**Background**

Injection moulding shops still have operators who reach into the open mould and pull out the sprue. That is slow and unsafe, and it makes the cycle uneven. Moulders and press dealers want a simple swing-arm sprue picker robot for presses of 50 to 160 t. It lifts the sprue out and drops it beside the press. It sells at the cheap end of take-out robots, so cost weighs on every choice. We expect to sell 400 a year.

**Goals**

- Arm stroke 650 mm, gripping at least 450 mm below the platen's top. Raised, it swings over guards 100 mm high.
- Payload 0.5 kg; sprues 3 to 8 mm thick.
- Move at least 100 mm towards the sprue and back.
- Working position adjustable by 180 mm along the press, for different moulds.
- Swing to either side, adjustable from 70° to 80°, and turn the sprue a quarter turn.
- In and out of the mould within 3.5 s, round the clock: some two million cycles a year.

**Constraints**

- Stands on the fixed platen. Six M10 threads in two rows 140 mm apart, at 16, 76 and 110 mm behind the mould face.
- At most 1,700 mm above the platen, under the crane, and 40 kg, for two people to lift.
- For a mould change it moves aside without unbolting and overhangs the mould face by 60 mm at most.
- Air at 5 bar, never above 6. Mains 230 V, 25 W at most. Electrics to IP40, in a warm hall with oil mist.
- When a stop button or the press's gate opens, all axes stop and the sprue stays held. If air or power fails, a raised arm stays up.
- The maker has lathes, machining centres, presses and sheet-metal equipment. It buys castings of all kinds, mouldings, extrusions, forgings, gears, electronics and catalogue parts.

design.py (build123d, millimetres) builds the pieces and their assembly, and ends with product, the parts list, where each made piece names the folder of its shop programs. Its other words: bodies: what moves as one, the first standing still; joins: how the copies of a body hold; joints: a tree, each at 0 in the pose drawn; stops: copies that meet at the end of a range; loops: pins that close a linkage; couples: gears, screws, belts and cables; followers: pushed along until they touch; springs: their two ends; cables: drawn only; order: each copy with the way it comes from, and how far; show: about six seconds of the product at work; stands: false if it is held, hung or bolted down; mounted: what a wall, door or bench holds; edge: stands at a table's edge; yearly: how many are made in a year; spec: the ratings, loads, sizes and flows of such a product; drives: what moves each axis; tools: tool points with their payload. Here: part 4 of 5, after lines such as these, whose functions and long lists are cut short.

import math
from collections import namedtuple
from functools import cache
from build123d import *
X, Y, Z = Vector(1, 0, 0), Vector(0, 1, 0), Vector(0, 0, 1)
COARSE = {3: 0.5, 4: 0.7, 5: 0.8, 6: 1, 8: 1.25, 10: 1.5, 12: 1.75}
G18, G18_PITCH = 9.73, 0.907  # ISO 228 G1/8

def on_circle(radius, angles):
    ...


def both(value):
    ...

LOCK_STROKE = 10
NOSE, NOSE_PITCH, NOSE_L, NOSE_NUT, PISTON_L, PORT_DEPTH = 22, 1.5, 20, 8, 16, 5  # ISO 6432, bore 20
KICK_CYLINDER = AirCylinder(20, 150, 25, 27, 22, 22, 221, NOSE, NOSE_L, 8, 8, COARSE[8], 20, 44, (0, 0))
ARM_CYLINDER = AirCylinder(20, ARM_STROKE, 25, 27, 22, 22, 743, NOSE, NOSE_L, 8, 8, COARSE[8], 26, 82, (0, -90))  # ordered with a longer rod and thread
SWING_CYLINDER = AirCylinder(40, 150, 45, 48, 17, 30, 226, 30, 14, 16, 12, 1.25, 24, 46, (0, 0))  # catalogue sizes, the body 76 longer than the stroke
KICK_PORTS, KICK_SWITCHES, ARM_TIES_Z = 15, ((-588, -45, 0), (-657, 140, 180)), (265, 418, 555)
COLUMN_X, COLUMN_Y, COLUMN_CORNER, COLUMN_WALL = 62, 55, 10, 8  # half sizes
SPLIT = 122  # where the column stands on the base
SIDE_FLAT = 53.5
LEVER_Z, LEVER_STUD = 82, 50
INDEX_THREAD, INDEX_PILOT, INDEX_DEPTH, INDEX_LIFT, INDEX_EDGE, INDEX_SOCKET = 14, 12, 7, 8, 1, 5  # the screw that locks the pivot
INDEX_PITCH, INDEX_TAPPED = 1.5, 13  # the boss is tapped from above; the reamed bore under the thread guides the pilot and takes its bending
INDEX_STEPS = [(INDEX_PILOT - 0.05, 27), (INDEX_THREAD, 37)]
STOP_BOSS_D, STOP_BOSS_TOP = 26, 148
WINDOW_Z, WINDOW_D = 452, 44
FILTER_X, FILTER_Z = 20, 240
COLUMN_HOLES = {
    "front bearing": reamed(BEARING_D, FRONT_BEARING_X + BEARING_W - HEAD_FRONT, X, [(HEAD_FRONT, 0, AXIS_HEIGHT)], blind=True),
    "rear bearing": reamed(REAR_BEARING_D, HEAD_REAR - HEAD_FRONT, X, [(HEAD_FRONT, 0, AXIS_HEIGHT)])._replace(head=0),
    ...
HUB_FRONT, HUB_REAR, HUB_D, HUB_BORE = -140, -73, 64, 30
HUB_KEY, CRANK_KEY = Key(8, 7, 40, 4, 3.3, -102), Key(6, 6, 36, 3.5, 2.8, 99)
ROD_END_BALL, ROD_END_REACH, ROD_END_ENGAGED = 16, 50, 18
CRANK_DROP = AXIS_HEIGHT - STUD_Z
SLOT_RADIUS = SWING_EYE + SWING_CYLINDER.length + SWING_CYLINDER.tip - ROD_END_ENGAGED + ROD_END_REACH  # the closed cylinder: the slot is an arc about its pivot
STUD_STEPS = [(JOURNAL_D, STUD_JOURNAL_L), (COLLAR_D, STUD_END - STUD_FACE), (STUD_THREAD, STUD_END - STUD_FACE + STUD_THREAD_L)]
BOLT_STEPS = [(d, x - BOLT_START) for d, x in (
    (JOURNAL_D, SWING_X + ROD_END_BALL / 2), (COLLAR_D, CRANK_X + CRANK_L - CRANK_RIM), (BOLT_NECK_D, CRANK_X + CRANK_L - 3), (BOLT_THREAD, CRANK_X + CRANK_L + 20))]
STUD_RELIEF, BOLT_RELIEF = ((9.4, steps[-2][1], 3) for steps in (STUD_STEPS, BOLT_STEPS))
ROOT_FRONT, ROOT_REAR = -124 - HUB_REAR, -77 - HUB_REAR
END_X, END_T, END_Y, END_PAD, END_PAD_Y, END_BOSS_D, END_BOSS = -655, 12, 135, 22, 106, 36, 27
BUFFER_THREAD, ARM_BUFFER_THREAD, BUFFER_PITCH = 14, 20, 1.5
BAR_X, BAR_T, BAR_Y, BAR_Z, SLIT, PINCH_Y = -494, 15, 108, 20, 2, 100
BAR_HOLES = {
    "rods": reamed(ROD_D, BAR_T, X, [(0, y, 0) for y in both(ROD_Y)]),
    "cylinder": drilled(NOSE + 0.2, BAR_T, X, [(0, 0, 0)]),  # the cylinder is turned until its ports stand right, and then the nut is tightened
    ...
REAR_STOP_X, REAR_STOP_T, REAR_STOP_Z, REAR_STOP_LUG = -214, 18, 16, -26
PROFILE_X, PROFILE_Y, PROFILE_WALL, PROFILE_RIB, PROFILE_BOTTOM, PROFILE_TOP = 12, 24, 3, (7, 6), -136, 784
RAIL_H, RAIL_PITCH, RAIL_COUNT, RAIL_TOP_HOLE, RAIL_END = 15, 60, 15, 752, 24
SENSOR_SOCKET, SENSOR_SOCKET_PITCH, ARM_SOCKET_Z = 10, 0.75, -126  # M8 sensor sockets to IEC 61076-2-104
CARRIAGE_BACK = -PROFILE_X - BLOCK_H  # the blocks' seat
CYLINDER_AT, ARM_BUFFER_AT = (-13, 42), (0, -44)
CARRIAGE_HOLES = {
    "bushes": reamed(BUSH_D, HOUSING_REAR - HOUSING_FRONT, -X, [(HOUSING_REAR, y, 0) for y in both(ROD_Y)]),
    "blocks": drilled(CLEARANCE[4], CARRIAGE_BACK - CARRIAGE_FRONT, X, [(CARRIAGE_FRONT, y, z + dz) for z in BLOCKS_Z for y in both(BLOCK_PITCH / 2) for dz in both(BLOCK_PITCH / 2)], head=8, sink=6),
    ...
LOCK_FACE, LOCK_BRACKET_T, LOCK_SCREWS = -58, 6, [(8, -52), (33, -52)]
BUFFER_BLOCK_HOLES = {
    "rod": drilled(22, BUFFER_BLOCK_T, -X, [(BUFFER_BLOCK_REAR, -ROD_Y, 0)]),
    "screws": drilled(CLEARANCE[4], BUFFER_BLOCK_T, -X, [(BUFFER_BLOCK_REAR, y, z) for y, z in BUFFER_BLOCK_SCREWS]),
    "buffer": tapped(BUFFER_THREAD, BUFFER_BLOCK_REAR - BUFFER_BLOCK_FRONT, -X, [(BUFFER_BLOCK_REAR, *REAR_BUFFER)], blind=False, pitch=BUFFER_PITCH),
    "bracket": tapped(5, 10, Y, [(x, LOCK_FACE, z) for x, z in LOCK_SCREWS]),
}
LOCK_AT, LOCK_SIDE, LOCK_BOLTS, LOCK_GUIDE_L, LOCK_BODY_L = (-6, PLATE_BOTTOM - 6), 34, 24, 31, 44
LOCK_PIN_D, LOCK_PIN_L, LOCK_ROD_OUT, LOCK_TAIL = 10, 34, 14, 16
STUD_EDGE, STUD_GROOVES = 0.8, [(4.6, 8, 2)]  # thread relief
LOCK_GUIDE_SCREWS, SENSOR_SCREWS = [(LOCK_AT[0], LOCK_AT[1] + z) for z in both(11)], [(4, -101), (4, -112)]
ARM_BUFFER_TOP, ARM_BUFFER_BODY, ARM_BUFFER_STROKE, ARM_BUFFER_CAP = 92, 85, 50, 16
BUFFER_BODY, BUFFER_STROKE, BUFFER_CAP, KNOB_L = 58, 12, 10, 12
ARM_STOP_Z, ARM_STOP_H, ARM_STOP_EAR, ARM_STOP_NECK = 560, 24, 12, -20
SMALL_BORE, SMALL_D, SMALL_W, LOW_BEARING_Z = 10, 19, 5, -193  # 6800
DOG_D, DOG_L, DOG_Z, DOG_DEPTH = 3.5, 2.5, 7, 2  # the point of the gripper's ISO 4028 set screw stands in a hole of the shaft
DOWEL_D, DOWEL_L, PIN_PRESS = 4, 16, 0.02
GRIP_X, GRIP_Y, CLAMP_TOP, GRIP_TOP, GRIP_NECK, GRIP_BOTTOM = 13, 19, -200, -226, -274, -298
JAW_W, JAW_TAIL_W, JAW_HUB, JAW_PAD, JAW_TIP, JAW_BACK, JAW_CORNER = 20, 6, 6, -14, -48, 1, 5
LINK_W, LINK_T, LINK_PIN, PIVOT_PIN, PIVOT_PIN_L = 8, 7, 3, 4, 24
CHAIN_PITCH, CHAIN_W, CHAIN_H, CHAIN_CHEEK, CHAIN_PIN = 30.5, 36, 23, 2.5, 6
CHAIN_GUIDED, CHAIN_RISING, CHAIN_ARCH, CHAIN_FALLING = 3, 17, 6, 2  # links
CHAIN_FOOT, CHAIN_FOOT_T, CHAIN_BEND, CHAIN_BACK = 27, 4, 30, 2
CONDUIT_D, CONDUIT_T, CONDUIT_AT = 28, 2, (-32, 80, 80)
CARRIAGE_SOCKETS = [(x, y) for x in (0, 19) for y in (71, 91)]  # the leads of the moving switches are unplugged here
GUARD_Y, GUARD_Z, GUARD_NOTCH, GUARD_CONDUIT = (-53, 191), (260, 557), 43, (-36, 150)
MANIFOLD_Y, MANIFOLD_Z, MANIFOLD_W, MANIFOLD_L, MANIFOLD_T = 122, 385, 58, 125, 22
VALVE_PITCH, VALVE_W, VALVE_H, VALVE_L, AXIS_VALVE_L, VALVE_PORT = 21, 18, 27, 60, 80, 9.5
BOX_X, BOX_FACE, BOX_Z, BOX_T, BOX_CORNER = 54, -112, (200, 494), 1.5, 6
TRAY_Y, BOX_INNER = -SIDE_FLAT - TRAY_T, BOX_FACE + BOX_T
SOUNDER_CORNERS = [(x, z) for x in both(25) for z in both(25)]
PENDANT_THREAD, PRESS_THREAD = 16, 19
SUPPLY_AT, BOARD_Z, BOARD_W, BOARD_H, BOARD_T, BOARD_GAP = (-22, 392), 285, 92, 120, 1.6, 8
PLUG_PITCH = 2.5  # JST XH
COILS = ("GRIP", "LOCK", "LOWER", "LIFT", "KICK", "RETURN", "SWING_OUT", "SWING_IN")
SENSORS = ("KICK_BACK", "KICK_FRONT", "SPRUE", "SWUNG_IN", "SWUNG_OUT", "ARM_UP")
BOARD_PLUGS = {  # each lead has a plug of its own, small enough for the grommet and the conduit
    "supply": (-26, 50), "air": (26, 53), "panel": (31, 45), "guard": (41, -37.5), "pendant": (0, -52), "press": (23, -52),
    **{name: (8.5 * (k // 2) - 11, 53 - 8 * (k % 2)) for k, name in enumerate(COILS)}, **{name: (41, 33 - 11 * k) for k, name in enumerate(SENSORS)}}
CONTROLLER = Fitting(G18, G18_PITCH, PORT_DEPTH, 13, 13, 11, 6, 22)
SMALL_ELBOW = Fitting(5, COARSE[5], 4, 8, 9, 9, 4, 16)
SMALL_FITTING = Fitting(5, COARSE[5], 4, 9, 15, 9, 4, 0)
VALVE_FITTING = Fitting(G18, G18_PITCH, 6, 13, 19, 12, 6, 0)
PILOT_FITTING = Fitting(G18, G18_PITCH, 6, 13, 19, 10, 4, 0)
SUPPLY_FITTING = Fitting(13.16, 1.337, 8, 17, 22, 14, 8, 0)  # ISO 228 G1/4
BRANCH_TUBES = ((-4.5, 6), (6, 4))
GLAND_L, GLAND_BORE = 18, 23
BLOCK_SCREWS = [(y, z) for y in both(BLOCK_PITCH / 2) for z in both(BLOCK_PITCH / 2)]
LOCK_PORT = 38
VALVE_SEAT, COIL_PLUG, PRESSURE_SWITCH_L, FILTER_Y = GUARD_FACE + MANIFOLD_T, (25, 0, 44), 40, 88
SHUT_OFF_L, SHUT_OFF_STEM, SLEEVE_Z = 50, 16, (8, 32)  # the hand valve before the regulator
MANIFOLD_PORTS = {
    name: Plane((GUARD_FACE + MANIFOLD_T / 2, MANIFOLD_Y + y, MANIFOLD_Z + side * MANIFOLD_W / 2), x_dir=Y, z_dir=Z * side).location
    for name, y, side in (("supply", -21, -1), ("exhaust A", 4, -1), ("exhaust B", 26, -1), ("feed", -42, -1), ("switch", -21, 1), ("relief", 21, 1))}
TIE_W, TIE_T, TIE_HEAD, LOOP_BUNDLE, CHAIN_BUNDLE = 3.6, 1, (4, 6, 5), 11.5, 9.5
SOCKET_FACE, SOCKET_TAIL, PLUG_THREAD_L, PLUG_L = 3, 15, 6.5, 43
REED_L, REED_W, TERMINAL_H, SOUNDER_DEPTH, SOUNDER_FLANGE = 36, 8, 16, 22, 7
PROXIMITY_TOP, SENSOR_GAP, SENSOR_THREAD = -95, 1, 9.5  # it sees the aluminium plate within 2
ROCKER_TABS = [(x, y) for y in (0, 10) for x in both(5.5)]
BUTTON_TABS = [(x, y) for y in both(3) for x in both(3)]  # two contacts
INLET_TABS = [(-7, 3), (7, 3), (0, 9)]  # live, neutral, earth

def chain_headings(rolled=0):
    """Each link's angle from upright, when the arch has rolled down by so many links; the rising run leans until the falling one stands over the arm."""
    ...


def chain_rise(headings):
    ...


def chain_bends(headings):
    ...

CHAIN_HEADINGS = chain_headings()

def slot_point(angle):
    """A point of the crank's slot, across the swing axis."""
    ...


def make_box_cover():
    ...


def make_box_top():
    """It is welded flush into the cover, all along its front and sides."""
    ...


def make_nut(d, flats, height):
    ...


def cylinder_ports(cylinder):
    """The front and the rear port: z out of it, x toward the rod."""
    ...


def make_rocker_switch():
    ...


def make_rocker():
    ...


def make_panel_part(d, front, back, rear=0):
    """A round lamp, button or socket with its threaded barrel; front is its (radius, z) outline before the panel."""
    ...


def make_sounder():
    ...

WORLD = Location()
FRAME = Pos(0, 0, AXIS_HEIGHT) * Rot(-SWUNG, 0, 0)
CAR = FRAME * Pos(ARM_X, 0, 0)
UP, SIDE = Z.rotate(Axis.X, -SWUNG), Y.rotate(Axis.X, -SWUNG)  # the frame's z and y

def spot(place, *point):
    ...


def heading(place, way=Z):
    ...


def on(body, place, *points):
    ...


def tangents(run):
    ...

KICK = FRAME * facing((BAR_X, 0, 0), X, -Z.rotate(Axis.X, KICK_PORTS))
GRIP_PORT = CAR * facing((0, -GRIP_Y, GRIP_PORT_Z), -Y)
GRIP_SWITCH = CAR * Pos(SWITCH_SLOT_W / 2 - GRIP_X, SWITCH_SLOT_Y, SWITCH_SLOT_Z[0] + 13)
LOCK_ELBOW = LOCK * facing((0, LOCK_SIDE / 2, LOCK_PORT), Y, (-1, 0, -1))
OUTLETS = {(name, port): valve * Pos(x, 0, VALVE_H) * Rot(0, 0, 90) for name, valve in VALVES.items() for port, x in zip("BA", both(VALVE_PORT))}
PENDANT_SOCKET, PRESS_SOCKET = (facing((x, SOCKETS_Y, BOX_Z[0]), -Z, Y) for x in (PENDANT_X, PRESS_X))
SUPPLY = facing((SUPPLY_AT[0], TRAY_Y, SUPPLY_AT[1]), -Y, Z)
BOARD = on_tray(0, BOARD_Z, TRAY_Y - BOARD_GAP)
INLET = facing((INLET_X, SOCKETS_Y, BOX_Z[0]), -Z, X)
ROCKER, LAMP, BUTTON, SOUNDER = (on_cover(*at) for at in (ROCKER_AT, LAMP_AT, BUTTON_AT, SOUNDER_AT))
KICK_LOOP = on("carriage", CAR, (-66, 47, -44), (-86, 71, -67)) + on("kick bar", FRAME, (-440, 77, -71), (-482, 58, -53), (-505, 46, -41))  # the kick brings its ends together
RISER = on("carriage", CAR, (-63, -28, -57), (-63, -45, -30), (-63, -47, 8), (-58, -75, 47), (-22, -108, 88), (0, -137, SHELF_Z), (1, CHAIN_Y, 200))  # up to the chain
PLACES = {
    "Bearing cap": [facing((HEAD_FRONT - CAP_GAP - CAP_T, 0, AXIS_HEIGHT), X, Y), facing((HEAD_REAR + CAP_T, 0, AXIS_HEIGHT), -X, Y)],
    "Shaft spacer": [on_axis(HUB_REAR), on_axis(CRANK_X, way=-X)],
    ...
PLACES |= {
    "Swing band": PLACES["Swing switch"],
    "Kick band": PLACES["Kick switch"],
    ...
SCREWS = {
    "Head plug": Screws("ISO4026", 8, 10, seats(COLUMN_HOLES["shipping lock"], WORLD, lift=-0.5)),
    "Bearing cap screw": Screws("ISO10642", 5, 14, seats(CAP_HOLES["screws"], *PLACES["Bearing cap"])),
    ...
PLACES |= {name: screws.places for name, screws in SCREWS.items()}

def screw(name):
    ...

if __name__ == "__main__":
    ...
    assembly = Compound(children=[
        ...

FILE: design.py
        WORLD * make_box_cover(),  # Box cover-1
        WORLD * make_box_top(),  # Box top-1
        ROCKER * make_rocker_switch(),  # Mains switch-1
        ROCKER * make_rocker(),  # Mains rocker-1
        LAMP * make_panel_part(8, ((5, 0), (5, 1.5), (2.5, 1.5), (1.5, 2.5)), 18),  # Lamp-1
        LAMP * Pos(0, 0, -BOX_T - 2) * make_nut(8, 10, 2),  # Lamp nut-1
        BUTTON * make_panel_part(16, ((10, 0), (10, 4), (7, 4), (7, 7), (11.5, 7), (11.5, 13), (9, 15.5)), 34, 14),  # Stop button-1
        BUTTON * Pos(0, 0, -BOX_T - 4) * make_nut(16, 19, 4),  # Stop button nut-1
        SOUNDER * make_sounder(),  # Sounder-1
        *[place * screw("Head plug") for place in PLACES["Head plug"]],  # Head plug
        *[place * screw("Bearing cap screw") for place in PLACES["Bearing cap screw"]],  # Bearing cap screw
        *[place * screw("Guard screw") for place in PLACES["Guard screw"]],  # Guard screw
        *[place * screw("Manifold screw") for place in PLACES["Manifold screw"]],  # Manifold screw
        *[place * screw("Filter screw") for place in PLACES["Filter screw"]],  # Filter screw
        *[place * screw("Tray screw") for place in PLACES["Tray screw"]],  # Tray screw
        *[place * screw("Supply screw") for place in PLACES["Supply screw"]],  # Supply screw
        *[place * screw("Post screw") for place in PLACES["Post screw"]],  # Post screw
        *[place * screw("Board screw") for place in PLACES["Board screw"]],  # Board screw
        *[place * screw("Sounder screw") for place in PLACES["Sounder screw"]],  # Sounder screw
        *[place * screw("Cover front screw") for place in PLACES["Cover front screw"]],  # Cover front screw
        *[place * screw("Cover side screw") for place in PLACES["Cover side screw"]],  # Cover side screw
        *[place * screw("Rear rod screw") for place in PLACES["Rear rod screw"]],  # Rear rod screw
        *[place * screw("Front rod screw") for place in PLACES["Front rod screw"]],  # Front rod screw
        *[place * screw("Beam screw") for place in PLACES["Beam screw"]],  # Beam screw
        *[place * screw("Pivot screw") for place in PLACES["Pivot screw"]],  # Pivot screw
        *[place * screw("Bar screw") for place in PLACES["Bar screw"]],  # Bar screw
        *[place * screw("Rear stop screw") for place in PLACES["Rear stop screw"]],  # Rear stop screw
        *[place * screw("Keeper screw") for place in PLACES["Keeper screw"]],  # Keeper screw
        *[place * screw("Block screw") for place in PLACES["Block screw"]],  # Block screw
        *[place * screw("Buffer block screw") for place in PLACES["Buffer block screw"]],  # Buffer block screw
        *[place * screw("Lock bracket screw") for place in PLACES["Lock bracket screw"]],  # Lock bracket screw
        *[place * screw("Lock guide screw") for place in PLACES["Lock guide screw"]],  # Lock guide screw
        *[place * screw("Lock cylinder screw") for place in PLACES["Lock cylinder screw"]],  # Lock cylinder screw
        *[place * screw("Sensor screw") for place in PLACES["Sensor screw"]],  # Sensor screw
        *[place * screw("Conduit bracket screw") for place in PLACES["Conduit bracket screw"]],  # Conduit bracket screw
        *[place * screw("Chain bracket screw") for place in PLACES["Chain bracket screw"]],  # Chain bracket screw
        *[place * screw("Chain anchor screw") for place in PLACES["Chain anchor screw"]],  # Chain anchor screw
        *[place * screw("Chain foot screw") for place in PLACES["Chain foot screw"]],  # Chain foot screw
        *[place * screw("Rail screw") for place in PLACES["Rail screw"]],  # Rail screw
        *[place * screw("End screw") for place in PLACES["End screw"]],  # End screw
        *[place * screw("Arm stop screw") for place in PLACES["Arm stop screw"]],  # Arm stop screw
        *[place * screw("Plate screw") for place in PLACES["Plate screw"]],  # Plate screw
        *[place * screw("Wrist screw") for place in PLACES["Wrist screw"]],  # Wrist screw
        *[place * screw("Wrist cap screw") for place in PLACES["Wrist cap screw"]],  # Wrist cap screw
        *[place * screw("Gripper screw") for place in PLACES["Gripper screw"]],  # Gripper screw
        *[place * screw("Cheek screw") for place in PLACES["Cheek screw"]],  # Cheek screw
    ])


# ---------------------------------------------------------------- tubes and leads


def mouth(body, place, fitting, x=0):
    """A fitting's mouth, and a point straight out from it."""
    f = fitting
    return on(body, place, *(((f.reach + out, 0, f.height) if f.reach else (x, 0, f.height + out)) for out in (0, 2 * f.tube)))


def cable(d, finish, *runs):
    points = [point for run in runs for point in run]
    return {"d": d, "finish": finish, "through": [[body, list(at), list(way)] for (body, at), way in zip(points, tangents(points))]}


def beside(run, a, b):
    """The way of one line of a bundle, a and b off the bundle's middle."""
    moved, side = [], X
    for (body, at), way in zip(run, tangents(run)):
        side = (side - way * side.dot(way)).normalized()
        moved.append((body, at + side * a + way.cross(side) * b))
    return moved


CONDUIT_LANES = on_circle(7.6, (0, 42, 90, 132, 180, 222, 270, 312)) + on_circle(2.2, (0, 90, 180, 270))  # 6 mm and 4 mm tubes in turn, then leads
CHAIN_LANES = [(x, y) for x in (-1.5, 3.5) for y in both(2.5)]
RISER_LANES = [(a, b) for a in both(2.1) for b in both(2.1)]
LOOP_LANES = [(-3, 0), (3, 0), (0, -3.5), (0, 3.5)]  # two tubes, two leads
GROMMET_LANES = on_circle(7, range(0, 360, 30)) + on_circle(2.5, (0, 120, 240))
# The conduit is 830 long; its longest way, swung 90 degrees to the far side with the reach and the kick fully out, takes 750 with bends of three diameters.
ARCH = on("column", FRAME, (-35, 55, 235), (-20, 90, 330)) + on("frame", FRAME, (-45, 160, 395), (-130, 215, 400)) + on("carriage", FRAME, (-220, 200, 355), (-295, 125, 245))


def arch(start, end):
    """From the guard's gland to the carriage's; start and end are heights over their seats."""
    return on("column", PLACES["Conduit gland"][0], *((0, 0, z) for z in start)) + ARCH + on("carriage", PLACES["Conduit gland"][1], *((0, 0, z) for z in end))


def conduit(lane):
    return beside(arch((-35, -9, GLAND_L, GLAND_L + 6), (GLAND_L + 6, GLAND_L, -12)), *CONDUIT_LANES[lane])


def from_valve(place, fitting, lane, x=0, out=445):
    start = mouth("column", place, fitting, x)
    at = start[0][1]
    return start + on("column", WORLD, (at.X + out - at.Z, at.Y, 430), (5, (at.Y + GUARD_CONDUIT[1]) / 2, 492)) + conduit(lane)


def down_carriage(k):
    """From the gland down the carriage's front, between the kick rod and the far guide rod."""
    return on("carriage", CAR, (-46, 76 - k, 43), (-64, 58 - 3 * k, 32 - k), (-63, 50 - 4 * k, 0))


def under_rod(k):
    return on("carriage", CAR, (-63, 34 - k, -46 + 3 * k), (-63, 4, -72 + 4 * k), (-63, -28 + k, -62 + 3 * k))


def to_bar(lane):
    return beside(KICK_LOOP, *LOOP_LANES[lane])


def down_arm(lane):
    """Up into the bracket, through the chain and down inside the arm."""
    x, y = CHAIN_LANES[lane]
    return (down_carriage(3 + lane) + under_rod(lane)[:-1] + beside(RISER, *RISER_LANES[lane])
            + [point for k, place in list(enumerate(PLACES["Chain link"], 1))[::2] for point in on(f"chain {k}", place, (x, y, CHAIN_PITCH / 2))]
            + on("arm", CAR, (x, -y, PROFILE_TOP), (x, -y, PROFILE_TOP - 20), (x, -y, -50), (x, -y, -70)))


def to_wrist(lane):
    """On out of the arm's back."""
    x, y = CHAIN_LANES[lane]
    return down_arm(lane) + on("arm", CAR, (x, -y, -94 + x), (PROFILE_X, -y, -109 + x), (PROFILE_X + 4, -y, -109 + x))


def to_gripper(k):
    return on("arm", CAR, (33 + 4 * k, -58, -164), (23 + 4 * k, -82, -200)) + on("wrist", CAR, (18 + 4 * k, -88, -228))


def from_board(plug, k=0):
    x, y = BOARD_PLUGS[plug]
    return on("column", BOARD, (x + PLUG_PITCH * k, y, BOARD_T), (x + PLUG_PITCH * k, y, 14))


def from_box(plug):
    """From the board through the grommet and across the column."""
    a, b = GROMMET_LANES[(*COILS, *SENSORS, "air").index(plug)]
    return from_board(plug) + on("column", WORLD, (13 + a, -82 + b, 356), (13 + a, -78 + b, 380), (13 + a, -78 + b, 425),
                                 (a, TRAY_Y - 8, WINDOW_Z + b), (a, -SIDE_FLAT + 8, WINDOW_Z + b), (a + 10, COLUMN_Y + 4, WINDOW_Z + b))


def to_coil(coil):
    at = spot(coil, COIL_PLUG)
    down = on("column", WORLD, (30, COLUMN_Y + 10, 420), (30, COLUMN_Y + 10, 345)) if at.Z < MANIFOLD_Z else []
    return down + on("column", WORLD, (28, at.Y - 16, at.Z)) + into(on("column", coil, COIL_PLUG, Vector(COIL_PLUG) + Z * 10))


def to_socket(k):
    """Through the conduit to the back of a socket on the carriage."""
    x, y = CARRIAGE_SOCKETS[k]
    return (on("column", WORLD, (8, 105, 482)) + conduit(8 + k) + on("carriage", CAR, (x - 13, (y + CONDUIT_AT[1]) / 2, 50 - x / 4))
            + into(tail("carriage", PLACES["Sensor socket"][k], 0, -SOCKET_TAIL, -1)))


def from_plug(k):
    """From a plug on the carriage, round the bracket's end and back under it."""
    x, y = CARRIAGE_SOCKETS[k]
    return (tail("carriage", PLACES["Sensor plug"][k], 0, PLUG_L)
            + on("carriage", CAR, (24 + x / 2, y, 152 - x / 2), (48 - x / 4, y, 120), (46 - x / 4, y, 56), (10, y, 32 + x / 5), (-28, 70 + 3 * k, 34)))


def into(run):
    return run[::-1]


def terminal(k):
    """The supply's terminals: live, neutral, earth, minus, plus."""
    return on("column", SUPPLY, (39, 7.62 * (2 - k), TERMINAL_H - 6), (45, 7.62 * (2 - k), TERMINAL_H - 6))


def tab(place, at, depth):
    return on("column", place, (*at, -depth), (*at, -depth - 6))


def tail(body, place, x, z, way=1):
    return on(body, place, (x, 0, z), (x, 0, z + way * 8))


CONTROLLERS = [mouth(body, place, CONTROLLER) for body, place in zip(["swing barrel"] * 2 + ["kick bar"] * 2 + ["carriage"] * 2, PLACES["Flow control"])]
TUBE, LEAD = "black plastic", "black rubber"
TUBES = [
    cable(CONDUIT_D, TUBE, arch((GLAND_L, GLAND_L + 6), (GLAND_L + 6, GLAND_L))),  # the conduit, a corrugated hose of 23 bore round the tubes and leads
    cable(8, TUBE, mouth("column", PLACES["Supply fitting"][1], SUPPLY_FITTING)[:1], on("column", WORLD, (-25, FILTER_Y, FILTER_Z), (-51, FILTER_Y + 6, FILTER_Z + 26)),
          into(mouth("column", PLACES["Supply fitting"][0], SUPPLY_FITTING))),
    *(cable(6, TUBE, mouth("column", OUTLETS["swing", port], VALVE_FITTING, BRANCH_TUBES[0][0]), on("column", WORLD, *way), into(CONTROLLERS[k]))
      for k, (port, way) in enumerate((("B", ((60, 140, 335), (88, 50, 280))), ("A", ((72, 130, 345), (98, 56, 270)))))),
    cable(6, TUBE, from_valve(OUTLETS["kick", "A"], VALVE_FITTING, 0), down_carriage(0), to_bar(1)[:-1], into(CONTROLLERS[2])),
    cable(6, TUBE, from_valve(OUTLETS["kick", "B"], VALVE_FITTING, 2), down_carriage(1), to_bar(0),
          on("kick bar", KICK, (4, 26, -70), (2, 23, -115), (14, 27, -158)), into(CONTROLLERS[3])),
    cable(6, TUBE, from_valve(OUTLETS["arm", "B"], VALVE_FITTING, 4), down_carriage(2), on("carriage", CAR, (-68, 58, -38)), into(CONTROLLERS[4])),
    cable(6, TUBE, from_valve(OUTLETS["arm", "A"], VALVE_FITTING, 6), on("carriage", CAR, (-16, 68, 42), (8, 55, 60), (6, 54, 110), (-8, 61, 155), (-25, 55, 200)),
          on("carriage", CAR, *((CYLINDER_AT[0] - 15.5, CYLINDER_AT[1], z) for z in (ARM_TIES_Z[0] - 20, *ARM_TIES_Z, ARM_TIES_Z[-1] + 10))), into(CONTROLLERS[5])),
    cable(4, TUBE, from_valve(OUTLETS["lock", "A"], PILOT_FITTING, 1), down_carriage(2), under_rod(-1),
          on("carriage", CAR, (-50, -48, -44), (-32, -54, -52), (-28, -47, -88), (-29, -58, -120), (-29, -82, -136), (-25, -108, -130)), into(mouth("carriage", LOCK_ELBOW, SMALL_ELBOW))),
    *(cable(4, TUBE, from_valve(OUTLETS["swing", port], VALVE_FITTING._replace(tube=4), lane, BRANCH_TUBES[1][0]), to_wrist(k),
            on("arm", CAR, (36, side * 18, -120), (50, side * 38, -158)), into(mouth("arm", PLACES["Wrist flow control"][side > 0], SMALL_ELBOW)))
      for k, port, lane, side in ((1, "A", 3, -1), (0, "B", 5, 1))),
    cable(4, TUBE, from_valve(OUTLETS["grip", "B"], PILOT_FITTING, 7, out=426), to_wrist(3), on("arm", CAR, (31, -20, -124)), to_gripper(0), on("wrist", CAR, (8, -64, -241)),
          into(mouth("wrist", GRIP_PORT, SMALL_FITTING))),
]
LEADS = [
    *(cable(3, LEAD, from_box(name), to_coil(coil)) for name, coil in zip(COILS, PLACES["Valve coil"])),
    cable(3, LEAD, from_box("air"), on("column", WORLD, (4, 76, 472), (-25, 90, 480)), into(tail("column", MANIFOLD_PORTS["switch"], 0, PRESSURE_SWITCH_L))),
    *(cable(3, LEAD, from_box(name), on("column", WORLD, (45, 76, 440), (78, 64 + 4 * way, 365), (120, 22, 285 - 5 * way), near),
            into(tail("swing barrel", place, (SWING_CYLINDER.barrel + REED_W) / 2, REED_L * (way > 0), way)))
      for name, way, near, place in zip(("SWUNG_OUT", "SWUNG_IN"), both(1), ((124, -34, 278), (124, -18, 238)), PLACES["Swing switch"])),
    *(cable(3, LEAD, from_box(name), to_socket(k)) for k, name in enumerate(("KICK_BACK", "KICK_FRONT", "ARM_UP", "SPRUE"))),
    cable(3, LEAD, tail("kick bar", PLACES["Kick switch"][0], (KICK_CYLINDER.barrel + REED_W) / 2, REED_L), into(from_plug(0) + down_carriage(3) + to_bar(2))),
    cable(3, LEAD, from_plug(1), down_carriage(5), to_bar(3), on("kick bar", KICK, (-4, 25, -70)),
          into(tail("kick bar", PLACES["Kick switch"][1], (KICK_CYLINDER.barrel + REED_W) / 2, 0, -1))),
    cable(3, LEAD, from_plug(2), down_carriage(4), under_rod(-2), on("carriage", CAR, (-46, -44, -52), (-14, -48, -70)),
          into(tail("carriage", CAR * Pos(SENSOR_SCREWS[0][0], LOCK_FACE + 9, 0), 0, PROXIMITY_TOP))),
    cable(3, LEAD, from_plug(3), down_arm(2), on("arm", CAR, (0, 8, -95), (-2, 3, -116), (-2, 0, ARM_SOCKET_Z + 2))),
    cable(3, LEAD, tail("arm", PLACES["Sensor plug"][-1], 0, PLUG_L), on("arm", CAR, (68, -16, -136), (54, -42, -154)), to_gripper(1),
          on("wrist", CAR, (8, -62, -256), (-8, -30, -270), (-17, -17, -272)), on("wrist", GRIP_SWITCH, (-2.5, 0, -5), (0, 0, 0))),
]
WIRES = [
    *(cable(2, finish, tab(INLET, INLET_TABS[k], 32), on("column", WORLD, (-44, -94 - 3 * k, 290), (-47, -92 - 3 * k, 430), (-42, -76, 474 + 3 * k)), into(tab(ROCKER, ROCKER_TABS[2 + k], 26)))
      for k, finish in enumerate(("brown plastic", "blue plastic"))),
    *(cable(2, finish, tab(ROCKER, ROCKER_TABS[k], 26), into(terminal(k))) for k, finish in enumerate(("brown plastic", "blue plastic"))),
    cable(2, "green plastic", tab(INLET, INLET_TABS[2], 32), on("column", WORLD, (10, -96, 290), (44, -84, 335)), on("column", PLACES["Earth terminal"][0], (22, 0, 4), (17, 0, 2.15))),
    cable(2, "green plastic", terminal(2), on("column", WORLD, (-10, -72, 445), (20, -64, 428)), on("column", PLACES["Earth terminal"][1], (25, 0, 2.15), (17, 0, 2.15))),
    cable(2, "green plastic", on("column", PLACES["Earth terminal"][2], (17, 0, 2.15), (22, 0, 6)), on("column", WORLD, (10, -92, 325), (32, -97, 312)), on("column", PLACES["Earth terminal"][3], (25, 0, 4), (17, 0, 2.15))),
    *(cable(2, finish, terminal(3 + k), on("column", WORLD, (-4, -88 + 3 * k, 436), (8, -86 + 3 * k, 420), (7, -90 + 3 * k, 348)), into(from_board("supply", 2 * k - 1)))
      for k, finish in enumerate(("black plastic", "red plastic"))),
    *(cable(1.5, "grey plastic", from_board("panel", k - 3.5), on("column", WORLD, (22 + 2 * k, -75, 378)), into(tab(place, at, depth)))
      for k, (place, at, depth) in enumerate([*((BUTTON, at, 34) for at in BUTTON_TABS), *((LAMP, (x, 0), 18) for x in both(2))])),
    *(cable(1.5, "grey plastic", from_board("panel", 2.5 + side), on("column", SOUNDER, (4 * side, -36, -SOUNDER_DEPTH + 4), (4 * side, -22.5, -SOUNDER_DEPTH + 4))) for side in (0, 1)),
    *(cable(5, "grey plastic", from_board(plug), into(tab(place, (0, y), 12))) for plug, place, y in (("pendant", PENDANT_SOCKET, 0), ("press", PRESS_SOCKET, -3), ("guard", PRESS_SOCKET, 3))),
]

# ---------------------------------------------------------------- product


def copies(*names):
    return [copy for name in names for copy in ([name] if name.startswith("@") or name[-1].isdigit() else [f"{name}-{k + 1}" for k in range(len(PLACES.get(name, [WORLD])))])]


def numbered(name, *numbers):
    return [f"{name}-{k}" for k in numbers]


def put(way, travel, *names):
    return [{"put": copies(*names), "from": list(way), "travel": travel}]


def first(*names):
    return [{"put": copies(*names)}]


def laid(how, *names):
    return [{"put": copies(*names), "in_place": how}]


def group(name, *steps):
    return [{"group": name, "steps": [step for run in steps for step in run]}]


def along_axes(travel, name, *numbers, way=Z):
    """One step for each way that these copies go in."""
    ways = {}
    for k in numbers or range(1, len(PLACES[name]) + 1):
        ways.setdefault(tuple(round(value, 6) for value in heading(PLACES[name][k - 1], way)), []).append(f"{name}-{k}")
    return [step for way, names in ways.items() for step in put(way, travel, *names)]


def driven(name, *numbers):
    return along_axes(SCREWS[name].length + 2, name, *numbers)


def thread(male, d, pitch, start, end):
    return {"male": male, "d": d, "pitch": pitch, "from": list(start), "to": list(end)}


def male(d, pitch, z0, z1):
    return thread(True, d, pitch, (0, 0, z0), (0, 0, z1))


def female(d, pitch, at, way, depth):
    return thread(False, d, pitch, at, Vector(at) + way * depth)


def bought(name, finish, material, grams, *threads):
    return {"bought": name, "finish": finish, "material": material, "grams": grams, **({"threads": list(threads)} if threads else {})}


def nut(name, d, pitch, height, grams, finish="zinc steel", material="steel"):
    return bought(name, finish, material, grams, female(d, pitch, (0, 0, 0), Z, height))


def fitting(name, f, grams):
    return bought(name, "nickel", "brass", grams, male(f.thread, f.pitch, 0, -f.thread_l))


def air_cylinder(name, c, barrel_grams, rod_grams, ordered=""):
    sold = f"round air cylinder {c.bore} x {c.stroke}, double-acting, adjustable air cushions, magnetic piston{ordered}"
    ports = [female(G18, G18_PITCH, port.position, -heading(port), PORT_DEPTH) for port in cylinder_ports(c)]
    nose = [male(NOSE, NOSE_PITCH, 0, c.nose_l)] if c.nose == NOSE else []
    return {f"{name} cylinder": bought(sold, "stainless steel", "stainless steel 304 and aluminium", barrel_grams, *nose, *ports),
            f"{name} rod": bought(sold, "chrome", "stainless steel", rod_grams, male(c.thread, c.pitch, c.tip - c.thread_l, c.tip))}


def joint(name, kind, on_body, moves, at, axis, limits=None, **words):
    return {"name": name, "type": kind, "on": on_body, "moves": moves, "at": list(at), "axis": list(axis), **({"range": list(limits)} if limits else {}), **words}


WHITE, CAST, ALLOY, SHEET = "white paint", "aluminium A356", "aluminium 6061-T6", "steel DC01"
MADE = {
    **dict.fromkeys(("Base", "Column", "Crank", "Root bracket", "End plate", "Carriage"), (CAST, WHITE)),
    **dict.fromkeys(("Valve guard", "Box tray", "Box cover", "Box top", "Chain bracket"), (SHEET, WHITE)),
    **dict.fromkeys(("Bearing cap", "Bush spacer", "Kick bar", "Lock bracket", "Lock guide", "Lock knob", "Arm plate", "Wrist body", "Wrist cap", "Gripper clamp", "Gripper body"), (ALLOY, "aluminium")),
    **dict.fromkeys(("Beam", "Arm profile"), ("aluminium 6063-T6", "aluminium")),
    **dict.fromkeys(("Shaft spacer", "Bearing sleeve"), ("free-cutting steel 11SMnPb30", "blackened steel")),
    **dict.fromkeys(("Pivot post", "Index screw", "Swing shaft", "Cylinder stud", "Crank bolt", "Rear stop"), ("steel C45", "blackened steel")),
    **dict.fromkeys(("Arm stop", "Arm stop shoe", "Jaw", "Jaw link", "Lock pin"), ("steel C45", "nickel")),
    **dict.fromkeys(("Wrist piston", "Gripper piston"), ("stainless steel 303", "stainless steel")),
    "Wrist shaft": ("alloy steel 42CrMo4", "blackened steel"),  # bar as delivered, quenched and tempered
    "Buffer block": (ALLOY, WHITE),
    "Guide rod": ("hardened shaft steel", "chrome"),
    "Conduit bracket": (SHEET, "black paint"),
    "Rating plate": ("aluminium 5052-H32", "#5f7fb5 paint"),
    "Cheek": ("stainless steel 304", "stainless steel"),
    "Gripper spring": ("stainless steel 304", "stainless steel"),
    "Control board": ("FR4", "green plastic"),
}
THREADS = {
    **{name: [female(holes.d, holes.pitch, at, holes.way, holes.depth) for holes in table.values() if holes.kind == "tap" for at in holes.points]
       for name, table in (("Column", COLUMN_HOLES), ("Kick bar", BAR_HOLES), ("Buffer block", BUFFER_BLOCK_HOLES), ("Carriage", CARRIAGE_HOLES))},
    **dict.fromkeys(("Lock pin", "Lock knob"), [male(6, COARSE[6], 0, STUD_GROOVES[0][1])]),
    "Index screw": [male(INDEX_THREAD, INDEX_PITCH, INDEX_STEPS[0][1], INDEX_STEPS[1][1])],
    **{name: [male(steps[-1][0], COARSE[steps[-1][0]], z + width, steps[-1][1])]
       for name, steps, (_, z, width) in (("Cylinder stud", STUD_STEPS, STUD_RELIEF), ("Crank bolt", BOLT_STEPS, BOLT_RELIEF))},
}
STANDARD = {
    **{name: f"{s.standard} M{s.d}x{s.length}" for name, s in SCREWS.items()},
    **dict.fromkeys(("Swing bearing outer", "Swing bearing inner"), "BEARING 6205"),
    **dict.fromkeys(("Rear bearing outer", "Rear bearing inner"), "BEARING 6005"),
    **dict.fromkeys(("Low bearing outer", "Low bearing inner"), "BEARING 6800"),
    **dict.fromkeys(("Top bearing outer", "Top bearing inner"), "BEARING 6900"),
    **dict.fromkeys(("Shaft nut", "Arm absorber nut"), "ISO4035 M20x1.5"),
    **dict.fromkeys(("Kick rod nut", "Upper rod nut"), "ISO4035 M8"),
    "Shaft washer": "ISO7089 M20", "Crank washer": "ISO7089 M12", "Crank nut": "ISO7040 M12", "Swing rod nut": "ISO4035 M12x1.25", "Wrist dowel": f"ISO2338 {DOWEL_D}x{DOWEL_L}",
    "Kick absorber nut": "ISO4035 M14x1.5", "Lower rod nut": "ISO4032 M8", "Earth nut": "ISO4032 M4",
    "Cap ring": "ORING 16x1.5", "Rack ring": "ORING 13x1.5", "Gripper ring": "ORING 19x1.5", "Piston ring": "ORING 15x1.5", "Piston magnet": "MAGNET 6x6",
    **dict.fromkeys(("Manifold nut", "Chain anchor nut"), "ISO10511 M4"),
    "Board standoff": "STANDOFF M3x10", "Earth stud": "STUD M4x15", "Cover nut": "CLINCH M4",
}

BLACK = {*SCREWS, "Kick absorber nut"} - {"Sounder screw", "Cover front screw", "Cover side screw", "Cheek screw", "End screw"}
ROD_END_UNIT, RAIL_UNIT, CHAIN_UNIT = "female rod end M12 x 1.25, right-hand, bore 12, 19 kN", "profile rail 15, 888 long, with two carriages, 11.4 kN", "cable chain 19 x 26, pitch 30.5, 28 links, with end brackets"
KICK_ABSORBER, ARM_ABSORBER = "hydraulic shock absorber M14 x 1.5, stroke 12, adjustable", "hydraulic shock absorber M20 x 1.5, stroke 50"
LOCK_UNIT, SHUT_OFF_UNIT = "compact air cylinder 20 x 10, through rod, spring-extended", "pneumatic hand slide valve 3/2, G1/4, venting, lockable"
VALVE_UNIT = "valve manifold with five pneumatic solenoid valves, three 5/3 closed centre and two 5/2 spring return, the end one fed through a screw-in non-return valve, G1/8, 24 V DC 1.5 W"
FILTER_UNIT, GLAND_UNIT = "air filter-regulator G1/4 with gauge and bracket, 0.5 to 8.5 bar", "conduit gland M28 x 1.5 with lock nut"
ROCKER_UNIT, LAMP_UNIT = "illuminated mains rocker switch, snap-in, 2-pole, 230 V 16 A", "panel indicator lamp 8 mm, LED, 24 V DC"
BUTTON_UNIT, SOCKET_UNIT = "latching stop button 16 mm, red mushroom head, 2 NC, 24 V 3 A", "circular panel socket 16 mm, 4 pins, 125 V, 5 A"
PRESS_UNIT, SENSOR_UNIT = "circular panel socket 20 mm, 14 pins, 125 V, 3 A", "sensor socket M8 for a panel, keyed, 3 pins, 60 V 3 A"
UNITS = {
    **air_cylinder("Swing", SWING_CYLINDER, 620, 460, ", rear eye, rod thread M12 x 1.25"), **air_cylinder("Kick", KICK_CYLINDER, 190, 100),
    **air_cylinder("Main", ARM_CYLINDER, 430, 310, f", rod extended by {ARM_CYLINDER.tip - KICK_CYLINDER.tip}, thread {ARM_CYLINDER.thread_l} long"),
    "Clamping lever": bought("adjustable clamping lever M12 x 50, lever 108 mm, zinc", "black paint", "zinc die casting and steel", 300, male(12, COARSE[12], 0, -LEVER_STUD)),
    **{name: bought(f"parallel key DIN6885 A {key.w} x {key.h} x {key.length}, steel C45", "bright steel", "steel C45", grams) for name, key, grams in (("Hub key", HUB_KEY, 17), ("Crank key", CRANK_KEY, 10))},
    "Rod end": bought(ROD_END_UNIT, "zinc steel", "zinc steel", 81, female(SWING_CYLINDER.thread, SWING_CYLINDER.pitch, (0, 0, -ROD_END_REACH), Z, 22)),
    "Rod end ball": bought(ROD_END_UNIT, "chrome", "bearing steel", 26),
    "Pivot washer": bought("large washer ISO 7093 M6", "zinc steel", "steel", 2.8),
    "Flow control": fitting("one-way flow control valve, meter-out, with a button that releases trapped air, elbow G1/8, 6 mm tube", CONTROLLER, 24),
    **{f"{name} {part}": bought(f"reed switch 24 V on a band clip for a {c.barrel} mm barrel", "black plastic", material, grams) | words
       for name, c in (("Swing", SWING_CYLINDER), ("Kick", KICK_CYLINDER))
       for part, material, grams, words in (("switch", "pa6", 12, {}), ("band", "stainless steel", 3, {"flexible": True}))},
    "Grip switch": bought("reed switch 24 V, 4 mm, with spring clip for a groove", "black plastic", "pa6", 2),
    "Arm-up switch": bought("inductive proximity switch 18 x 18, 24 V, NPN, 5 mm", "black plastic", "pbt", 30, *(female(4, COARSE[4], (x, LOCK_FACE, z), Y, SENSOR_THREAD) for x, z in SENSOR_SCREWS)),
    **{name: bought(f"hardened dowel pin {d} m6 x {length}, steel, ISO 8734", "ground steel", "hardened steel, 60 HRC", grams)
       for name, d, length, grams in (("Link pin", LINK_PIN, JAW_W, 1.1), ("Pivot pin", PIVOT_PIN, PIVOT_PIN_L, 2.4))},
    **{name: bought(f"nylon tie, 3.6 wide, drawn round {held}", "black plastic", "pa66", grams) | {"flexible": True}
       for name, held, grams in (("Tube tie", "barrel and tube", 1), ("Loop tie", f"a bundle of {LOOP_BUNDLE}", 0.4), ("Bundle tie", f"a bundle of {CHAIN_BUNDLE}", 0.4))},
    "Sensor socket": bought(SENSOR_UNIT, "nickel", "brass, nickel plated", 6, male(SENSOR_SOCKET, SENSOR_SOCKET_PITCH, 0, -12), female(8, 1, (0, 0, SOCKET_FACE), -Z, PLUG_THREAD_L + 0.5)),
    "Sensor socket nut": nut(SENSOR_UNIT, SENSOR_SOCKET, SENSOR_SOCKET_PITCH, 2.5, 1, "nickel", "brass"),
    "Sensor plug": bought("sensor plug M8, keyed, 3 pins, moulded on to its lead, 60 V 3 A", "black plastic", "pa66 and brass", 6, male(8, 1, 0, PLUG_THREAD_L)),
    "Gripper set screw": bought("socket set screw with dog point, ISO 4028 M5 x 16", "blackened steel", "steel 45H", 1.6, male(5, COARSE[5], DOG_L, GRIP_Y - SMALL_BORE / 2 + DOG_DEPTH)),
    "Kick absorber": bought(KICK_ABSORBER, "blackened steel", "steel", 65, male(BUFFER_THREAD, BUFFER_PITCH, 0, -BUFFER_BODY)),
    "Kick absorber plunger": bought(KICK_ABSORBER, "black plastic", "steel and pom", 6),
    "Kick absorber knob": bought(KICK_ABSORBER, "#2a6fb5 plastic", "aluminium", 3),
    "Arm absorber": bought(ARM_ABSORBER, "nickel", "steel", 190, male(ARM_BUFFER_THREAD, BUFFER_PITCH, 0, -ARM_BUFFER_BODY)),
    "Arm absorber plunger": bought(ARM_ABSORBER, "chrome", "steel", 30),
    "Ball bush": bought("linear ball bush 20 x 32 x 42, standard, 882 N dynamic, 1370 N static", "ground steel", "bearing steel", 87),
    "Keeper washer": bought("large washer ISO 7093 M4", "blackened steel", "steel", 0.8),
    "Nose nut": nut("cylinder nut M22 x 1.5, 27 across flats", NOSE, NOSE_PITCH, NOSE_NUT, 16),
    "Lock cylinder": bought(LOCK_UNIT, "aluminium", "aluminium", 110, female(5, COARSE[5], (0, LOCK_SIDE / 2, LOCK_PORT), -Y, PORT_DEPTH)),
    "Lock rod": bought(LOCK_UNIT, "stainless steel", "stainless steel", 45, female(6, 1, (0, 0, -LOCK_ROD_OUT), Z, 12), female(6, 1, (0, 0, LOCK_BODY_L + LOCK_TAIL), -Z, 12)),
    "Lock elbow": fitting("miniature push-in elbow M5, 4 mm tube, swivelling", SMALL_ELBOW, 4),
    "Wrist flow control": fitting("miniature one-way flow control valve, meter-out, elbow M5, 4 mm tube, slotted needle", SMALL_ELBOW, 7),
    "Gripper fitting": fitting("miniature push-in fitting M5, 4 mm tube", SMALL_FITTING, 4),
    "Valve fitting": fitting("push-in stud fitting G1/8, 6 mm tube", VALVE_FITTING, 14),
    "Pilot fitting": fitting("push-in stud fitting G1/8, 4 mm tube", PILOT_FITTING, 12),
    "Supply fitting": fitting("push-in stud fitting G1/4, 8 mm tube", SUPPLY_FITTING, 22),
    "Branch fitting": fitting("push-in branch fitting G1/8, 6 mm and 4 mm tubes, swivelling", VALVE_FITTING, 16),
    "Silencer": bought("sintered bronze silencer G1/8", "brass", "sintered bronze", 10, male(G18, G18_PITCH, 0, -6)),
    "Port plug": fitting("blanking plug G1/8", VALVE_FITTING, 6),
    "Relief valve": fitting("full-lift relief valve G1/4, seat 8 mm, sealed at 5.4 bar", SUPPLY_FITTING, 60),
    "Feed valve": fitting(VALVE_UNIT, VALVE_FITTING, 8),  # the non-return valve under the grip valve
    "Pressure switch": bought("pressure switch G1/8, 24 V 1 A, opens below 4 bar", "black plastic", "brass and pa6", 45, male(G18, G18_PITCH, 0, -6)),
    "Manifold": bought(VALVE_UNIT, "aluminium", "aluminium", 345, *(
        female(f.thread, f.pitch, place.position, -heading(place), 9) for name, place in MANIFOLD_PORTS.items() for f in [SUPPLY_FITTING if name in ("supply", "relief") else VALVE_FITTING])),
    **{name: bought(VALVE_UNIT, "aluminium", "aluminium", grams, *(female(G18, G18_PITCH, (x, 0, VALVE_H), -Z, 8) for x in both(VALVE_PORT))) for name, grams in (("Valve", 60), ("Axis valve", 78))},
    "Valve coil": bought(VALVE_UNIT, "black plastic", "pa6 over copper", 60),
    "Regulator": bought(FILTER_UNIT, "dark grey paint", "aluminium", 300, female(34, 1.5, (0, 0, -18), Z, 8), *(female(SUPPLY_FITTING.thread, SUPPLY_FITTING.pitch, (side * 20, 0, 0), -X * side, 9) for side in both(1))),
    "Shut-off valve": bought(SHUT_OFF_UNIT, "nickel", "brass", 65, male(SUPPLY_FITTING.thread, SUPPLY_FITTING.pitch, 0, -SUPPLY_FITTING.thread_l),
                             female(SUPPLY_FITTING.thread, SUPPLY_FITTING.pitch, (0, 0, SHUT_OFF_L), -Z, SUPPLY_FITTING.thread_l + 1)),
    "Shut-off sleeve": bought(SHUT_OFF_UNIT, "aluminium", "aluminium", 20),
    "Filter bowl": bought(FILTER_UNIT, "clear", "pc", 25, male(34, 1.5, -10, -18)),
    "Conduit gland": bought(GLAND_UNIT, "black plastic", "pa6", 14, male(CONDUIT_D, 1.5, 0, -9)),
    "Gland nut": nut(GLAND_UNIT, CONDUIT_D, 1.5, 6, 3, "black plastic", "pa6"),
    "Chain anchor": bought(CHAIN_UNIT, "black plastic", "pa6", 11),
    "Chain link": bought(CHAIN_UNIT, "black plastic", "pa6", 10),
    "Chain foot": bought(CHAIN_UNIT, "black plastic", "pa6", 14),
    "Rail": bought(RAIL_UNIT, "ground steel", "bearing steel", 1290),
    "Rail block": bought(RAIL_UNIT, "ground steel", "bearing steel", 180, *(female(4, COARSE[4], (CARRIAGE_BACK, y, z), X, 5) for y, z in BLOCK_SCREWS)),
    "Power supply": bought("enclosed power supply 24 V 25 W, 1.1 A, 78 x 51 x 28, with terminal cover", "aluminium", "aluminium", 170, *(female(3, COARSE[3], (x, 0, 0), Z, 4) for x in both(27.5))),
    "Earth terminal": bought("earth ring terminal M4, crimped, 1 mm2", "tin", "copper", 0.7),
    "Toothed washer": bought("toothed lock washer DIN 6797 A 4.3", "zinc steel", "spring steel", 0.14),
    "Grommet": bought("rubber grommet for a 25 mm hole, 25 x 19, 2 mm panel", "black rubber", "rubber", 3) | {"flexible": True},
    "Cover post": bought("hexagon standoff M3 x 55, brass", "brass", "brass", 11, female(3, COARSE[3], (0, 0, 0), Z, 8), female(3, COARSE[3], (0, 0, TRAY_Y - BOX_INNER), -Z, 8)),
    "Mains inlet": bought("IEC appliance inlet C14, 10 A, with fuse, snap-in, 2 mm panel", "black plastic", "pa66", 16),
    "Socket": bought(SOCKET_UNIT, "nickel", "zinc alloy, nickel plated", 12, male(PENDANT_THREAD, 1, 0, -12)),
    "Socket nut": nut(SOCKET_UNIT, PENDANT_THREAD, 1, 2, 1.4, "nickel", "brass"),
    "Press socket": bought(PRESS_UNIT, "nickel", "zinc alloy, nickel plated", 18, male(PRESS_THREAD, 1, 0, -12)),
    "Press socket nut": nut(PRESS_UNIT, PRESS_THREAD, 1, 2.5, 2.6, "nickel", "brass"),
    "Mains switch": bought(ROCKER_UNIT, "black plastic", "pa66", 12),
    "Mains rocker": bought(ROCKER_UNIT, "#8a1c1c plastic", "pc", 4),
    "Lamp": bought(LAMP_UNIT, "black plastic", "pc", 4, male(8, 0.75, 0, -18)),
    "Lamp nut": nut(LAMP_UNIT, 8, 0.75, 2, 0.6, "nickel", "brass"),
    "Stop button": bought(BUTTON_UNIT, "#a01c1c plastic", "pa6", 16, male(16, 1, 0, -9)),
    "Stop button nut": nut(BUTTON_UNIT, 16, 1, 4, 1.5, "grey plastic", "pa6"),
    "Sounder": bought("panel buzzer 24 V DC 0.5 W", "black plastic", "abs", 35, *(female(3, COARSE[3], (x, y, -BOX_T), -Z, SOUNDER_FLANGE) for x, y in SOUNDER_CORNERS)),
}

ARM_DROP = ARM_STOP_Z + ARM_STOP_H - ARM_STOP_EAR - ARM_BUFFER_TOP - ARM_BUFFER_CAP  # with the stop as it is set
REACH_OUT, REACH_IN = END_X + END_BOSS - BAR_X, HUB_REAR + ROOT_FRONT - REAR_STOP_X - REAR_STOP_T
CHAIN_BENDS = chain_bends(CHAIN_HEADINGS)
CHAIN_BODIES = ["carriage", *(f"chain {k + 1}" for k in range(len(CHAIN_HEADINGS))), "arm"]
CHAIN_PINS = [*(place.position for place in PLACES["Chain link"]), spot(CAR, 0, 0, PROFILE_TOP + CHAIN_FOOT)]
FREED = {"lock": LOCK_STROKE}
INDEX_LIFTED, INDEX_OUT = (360 * lift / INDEX_PITCH for lift in (INDEX_LIFT, STOP_BOSS_TOP - SPLIT))


def chain_pin(k, way):
    """The hinge between two links, counted from the fixed end; way is -1 on the run that hangs from the arm."""
    limits = (-CHAIN_BACK * (k > 0) - CHAIN_BENDS[k], CHAIN_BEND - CHAIN_BENDS[k])
    return joint(f"chain pin {k}", "hinge", *CHAIN_BODIES[k:k + 2][::way], CHAIN_PINS[k], -X * way, limits, limp=True)


def arm_stroke(down, seconds):
    """The arm runs to its stop or back, and the chain's arch rolls with it link by link."""
    links = ARM_DROP / (2 * CHAIN_PITCH)
    stages = [*range(int(links) + 1), links - 0.01]
    moves = []
    for rolled in stages[1:] if down else stages[-2::-1]:
        headings = chain_headings(rolled)
        slack = (CHAIN_GUIDED, CHAIN_GUIDED + CHAIN_RISING - 1, len(headings))  # these pins take up what is left
        bends = {f"chain pin {k}": bend - CHAIN_BENDS[k] for k, bend in enumerate(chain_bends(headings)) if k not in slack}
        moves.append({"move": {"arm": chain_rise(headings) - chain_rise(CHAIN_HEADINGS), **bends}, "seconds": seconds / (len(stages) - 1), "steady": True})
    return moves


def swing_end(setting):
    """The swing from upright at which the cylinder has run its whole stroke."""
    y, z = slot_point(setting)
    radius, length = math.hypot(y, z), SLOT_RADIUS + SWING_CYLINDER.stroke
    return math.degrees(math.acos((CRANK_DROP ** 2 + radius ** 2 - length ** 2) / (2 * CRANK_DROP * radius)) - math.atan2(-y, -z))


def held(*steps):
    pose = {"swing setting": 0}
    return [step | {"move": (pose := pose | step["move"])} for step in steps]


GRIPPER = group(
    "gripper", first("Gripper body"), put(UP, 50, "Gripper spring"),
    group("piston", first("Gripper piston"), put(UP, 25, "Piston ring"), put(UP, 26, "Piston magnet")), put(UP, 90, "@piston"),
    put(UP, 5, "Gripper ring"), put(UP, 5, "Gripper clamp"), driven("Gripper screw"), put(X, 25, "Link pin-1"), along_axes(10, "Jaw link"),
    group("far jaw", first("Jaw-1"), put(X, 25, "Link pin-2")), put(-X, 25, "@far jaw"),
    group("near jaw", first("Jaw-2"), put(X, 25, "Link pin-3")), put(X, 25, "@near jaw"),
    put(-X, 5, "Cheek-1"), put(X, 5, "Cheek-2"), driven("Cheek screw"), put(X, 30, "Pivot pin"), put(-SIDE, 6, "Gripper fitting"), put(-X, 6, "Grip switch"))
# The far rack ring goes on when the piston has been pushed through, so that it never passes the pinion's window
WRIST = group(
    "wrist", first("Wrist body"), put(UP, 50, "Low bearing outer", "Low bearing inner"),
    group("rack", first("Wrist piston"), put(-SIDE, 8, "Rack ring-1"), put(SIDE, 8, "Rack ring-2")), put(-SIDE, 60, "@rack"),
    put(UP, 75, "Wrist shaft"), put(UP, 8, "Top bearing outer", "Top bearing inner"),
    along_axes(3, "Cap ring"), along_axes(3, "Wrist cap"), driven("Wrist cap screw"), along_axes(6, "Wrist flow control"))
ARM = group(
    "arm", first("Arm profile"), put(-X, 20, "Rail", "Rail block"), driven("Rail screw", *range(1, RAIL_COUNT - 2)),
    [step | {"aside": dict.fromkeys(copies("Rail block"), list(UP * 300))} for step in driven("Rail screw", *range(RAIL_COUNT - 2, RAIL_COUNT + 1))],
    put(X, 18, "Sensor socket-5"), group("plate", first("Arm plate"), put(-UP, 12, "Wrist dowel")), put(-UP, 5, "@plate"), driven("Plate screw"))
DROP_LOCK = group(
    "lock", first("Lock bracket"), put(-SIDE, 5, "Lock guide"), driven("Lock guide screw"), put(SIDE, 5, "Arm-up switch"), driven("Sensor screw"),
    group("lock cylinder", first("Lock cylinder", "Lock rod"), put(SIDE, 12, "Lock pin"), put(UP, 6, "Lock elbow")), put(-SIDE, 50, "@lock cylinder"),
    driven("Lock cylinder screw"), put(-SIDE, 12, "Lock knob"))
CARRIAGE = group(
    "carriage", first("Carriage"), put(-X, 70, "Bush spacer"), put(-X, 45, "Ball bush-1", "Ball bush-2"), put(X, 45, "Ball bush-3", "Ball bush-4"), along_axes(3, "Keeper washer"), driven("Keeper screw"),
    put(UP, 110, "Main cylinder", "Main rod"), put(-UP, 75, "Nose nut-1"), put(-UP, 30, "Upper rod nut"), along_axes(8, "Flow control", 5, 6),
    put(-UP, 35, "Kick absorber-3", "Kick absorber plunger-3", "Kick absorber knob-3"), put(-UP, 55, "Kick absorber nut-3"),
    ARM, put(-UP, 880, "@arm"), driven("Block screw"), put(-UP, 12, "Lower rod nut"),
    WRIST, put(-UP, 12, "@wrist"), driven("Wrist screw"), GRIPPER, put(-UP, 25, "@gripper"), put(-SIDE, 18, "Gripper set screw"),
    group("stop", first("Arm stop"), put(X, 22, "Arm stop shoe")), put(UP, 225, "@stop"), driven("Arm stop screw"), driven("End screw"),
    put(UP, 90, "Arm absorber", "Arm absorber plunger"), put(UP, 80, "Arm absorber nut"),
    group("buffer", first("Buffer block"), put(X, 55, "Kick absorber-2", "Kick absorber plunger-2", "Kick absorber knob-2"), put(-X, 35, "Kick absorber nut-2")),
    put(X, 55, "@buffer"), driven("Buffer block screw"), DROP_LOCK, put(-SIDE, 25, "@lock"), driven("Lock bracket screw"),
    group("conduit bracket", first("Conduit bracket"), put(UP, 12, "Conduit gland-2"), put(-UP, 10, "Gland nut-2"), along_axes(18, "Sensor socket", 1, 2, 3, 4), put(-UP, 15, "Sensor socket nut")),
    put(-X, 90, "@conduit bracket"), driven("Conduit bracket screw"), along_axes(8, "Sensor plug"),
    group("chain bracket", first("Chain bracket"), put(SIDE, 25, "Chain anchor"), put(SIDE, 30, "Chain anchor screw"), put(-SIDE, 7, "Chain anchor nut")),
    put(-SIDE, 5, "@chain bracket"), driven("Chain bracket screw"),
    put(UP, 5, "Chain foot"), driven("Chain foot screw"),
    [step for k in (0, 1) for step in laid("opened", *copies("Chain link")[k::2])],  # each link is sprung over the pins of the one before
    laid("tied", "Tube tie", "Bundle tie", "Loop tie-1"))
KICK_DRIVE = group(
    "kick bar", first("Kick bar"), put(-X, 170, "Kick cylinder", "Kick rod"), put(X, 160, "Nose nut-2"), put(X, 25, "Kick rod nut"),
    put(X, 70, "Kick absorber-1", "Kick absorber plunger-1", "Kick absorber knob-1"), put(-X, 50, "Kick absorber nut-1"),
    laid("opened", "Kick band"), along_axes(10, "Kick switch", way=X), along_axes(8, "Flow control", 3, 4))
KICK_FRAME = group(
    "frame", first("Root bracket"), group("shaft", first("Swing shaft"), put(UP, 6, "Hub key")), put(-X, 280, "@shaft"), put(X, 210, "Shaft spacer-1"),
    put(-X, 26, "Guide rod"), driven("Rear rod screw"), put(-X, 450, "Rear stop"), driven("Rear stop screw"), CARRIAGE, put(-X, 430, "@carriage"),
    KICK_DRIVE, put(-X, 320, "@kick bar"), driven("Bar screw"), put(-X, 90, "End plate"), driven("Front rod screw"),
    put(-SIDE, 18, "Beam-1"), put(SIDE, 18, "Beam-2"), driven("Beam screw"), laid("tied", "Loop tie-2"))
VALVE_PANEL = group(
    "valves", first("Valve guard"),
    group("manifold", first("Manifold", "Valve", "Axis valve", "Valve coil"), put(X, 8, "Valve fitting", "Branch fitting", "Port plug"),
          along_axes(8, "Pilot fitting"), along_axes(10, "Supply fitting", 1), along_axes(8, "Silencer"), put(Z, 8, "Pressure switch"), put(Z, 10, "Relief valve"), put(-Z, 8, "Feed valve")),
    put(X, 60, "@manifold"), driven("Manifold screw"), put(X, 8, "Manifold nut"), put(Z, 12, "Conduit gland-1"), put(-Z, 10, "Gland nut-1"))
TRAY = group(
    "tray", first("Box tray"), put(Y, 17, "Board standoff", "Earth stud-1"), put(-X, 3, "Cover nut"), put(-Y, 6, "Grommet"),
    put(-Y, 5, "Power supply"), driven("Supply screw"), put(-Y, 5, "Cover post"), driven("Post screw"),
    *(put(-Y, 15, copy) for copy in ("Earth terminal-1", "Toothed washer-1", "Earth nut-1", *numbered("Earth terminal", 2, 3), "Toothed washer-2", "Earth nut-2")))
COVER = group(
    "cover", first("Box cover"), put(Z, 4, "Box top"), put(X, 17, "Earth stud-2"), *(put(-X, 15, copy) for copy in ("Earth terminal-4", "Toothed washer-3", "Earth nut-3")),
    put(-Y, 28, "Mains switch", "Mains rocker"), put(-Y, 36, "Lamp", "Stop button"), put(Y, 36, "Lamp nut", "Stop button nut"), put(Y, 5, "Sounder"), driven("Sounder screw"))

product = {
    "name": "Swing-arm sprue picker",
    "yearly": 400,
    "pieces": {
        **{name: {"folder": name.lower().replace(" ", "_"), "material": material, "finish": finish, **({"threads": THREADS[name]} if name in THREADS else {})}
           for name, (material, finish) in MADE.items()},
        **{name: {"bought": sold, **({"finish": "blackened steel"} if name in BLACK else {})} for name, sold in STANDARD.items()},
        **UNITS,
    },
    "bodies": {
        "base": copies("Base", "Rating plate", "Clamping lever"),
        "column": copies(
            "Column", "Pivot post", "Head plug", "Bearing cap", "Bearing cap screw", "Swing bearing outer", "Rear bearing outer", "Cylinder stud", "Pivot washer-1", "Pivot screw-1",
            "Valve guard", "Guard screw", "Axis valve", "Shut-off valve", "Shut-off sleeve", "Press socket", "Press socket nut", "Box top",
            "Manifold", "Manifold screw", "Manifold nut", "Valve", "Valve coil", "Valve fitting", "Branch fitting", "Pilot fitting", "Supply fitting", "Silencer", "Port plug", "Pressure switch", "Relief valve", "Feed valve",
            "Conduit gland-1", "Gland nut-1", "Regulator", "Filter bowl", "Filter screw", "Box tray", "Tray screw", "Board standoff", "Cover nut", "Control board", "Board screw",
            "Power supply", "Supply screw", "Earth stud", "Earth terminal", "Toothed washer", "Earth nut", "Grommet", "Cover post", "Post screw", "Mains inlet", "Socket", "Socket nut",
            "Box cover", "Cover front screw", "Cover side screw", "Mains switch", "Mains rocker", "Lamp", "Lamp nut", "Stop button", "Stop button nut", "Sounder", "Sounder screw"),
        "index screw": copies("Index screw"),
        "frame": copies(
            "Root bracket", "Swing shaft", "Hub key", "Crank key", "Shaft spacer", "Bearing sleeve", "Swing bearing inner", "Rear bearing inner", "Crank", "Shaft washer", "Shaft nut",
            "Guide rod", "Rear rod screw", "Front rod screw", "End plate", "Beam", "Beam screw"),
        "crank pin": copies("Crank bolt", "Rod end ball", "Pivot washer-2", "Pivot screw-2", "Crank washer", "Crank nut"),
        "swing barrel": copies("Swing cylinder", "Swing switch", "Swing band", *numbered("Flow control", 1, 2)),
        "swing rod": copies("Swing rod", "Swing rod nut", "Rod end"),
        "rear stop": copies("Rear stop", "Rear stop screw"),
        "kick bar": copies("Kick bar", "Bar screw", "Kick cylinder", "Nose nut-2", "Kick switch", "Kick band", "Loop tie-2", "Kick absorber-1", "Kick absorber knob-1", "Kick absorber nut-1", *numbered("Flow control", 3, 4)),
        "front plunger": ["Kick absorber plunger-1"],
        "carriage": copies(
            "Carriage", "Kick rod", "Kick rod nut", "Ball bush", "Bush spacer", "Keeper washer", "Keeper screw", "Rail block", "Block screw", "Buffer block", "Buffer block screw",
            *numbered("Kick absorber", 2, 3), *numbered("Kick absorber knob", 2, 3), *numbered("Kick absorber nut", 2, 3), "Arm absorber", "Arm absorber nut", "Main cylinder", "Nose nut-1",
            *numbered("Flow control", 5, 6), *numbered("Sensor socket", 1, 2, 3, 4), "Sensor socket nut", *numbered("Sensor plug", 1, 2, 3, 4),
            "Tube tie", "Bundle tie", "Loop tie-1", "Lock bracket", "Lock bracket screw", "Lock guide", "Lock guide screw", "Lock cylinder", "Lock cylinder screw", "Lock elbow",
            "Arm-up switch", "Sensor screw", "Conduit bracket", "Conduit bracket screw", "Conduit gland-2", "Gland nut-2", "Chain bracket", "Chain bracket screw", "Chain anchor", "Chain anchor screw", "Chain anchor nut"),
        "rear plunger": ["Kick absorber plunger-2"],
        "lift plunger": ["Kick absorber plunger-3"],
        "arm plunger": copies("Arm absorber plunger"),
        "lock pin": copies("Lock rod", "Lock pin", "Lock knob"),
        "arm": copies(
            "Arm profile", "Rail", "Rail screw", "End screw", "Chain foot", "Chain foot screw", "Arm plate", "Plate screw", "Main rod", "Upper rod nut", "Lower rod nut",
            "Sensor socket-5", "Sensor plug-5", "Wrist body", "Wrist dowel", "Wrist screw", "Wrist cap", "Wrist cap screw", "Cap ring", "Wrist flow control", "Low bearing outer", "Top bearing outer"),
        "arm stop": copies("Arm stop", "Arm stop shoe", "Arm stop screw"),
        "rack": copies("Wrist piston", "Rack ring"),
        "wrist": copies(
            "Wrist shaft", "Low bearing inner", "Top bearing inner", "Gripper clamp", "Gripper set screw", "Gripper screw", "Gripper body", "Gripper ring", "Gripper spring", "Gripper fitting", "Grip switch",
            "Cheek", "Cheek screw", "Pivot pin"),
        "piston": copies("Gripper piston", "Piston ring", "Piston magnet", "Link pin-1"),
        **{f"jaw {k}": [f"Jaw-{k}", f"Link pin-{k + 1}"] for k in (1, 2)},
        **{f"link {k}": [f"Jaw link-{k}"] for k in (1, 2)},
        **{body: [link] for body, link in zip(CHAIN_BODIES[1:], copies("Chain link"))},
    },
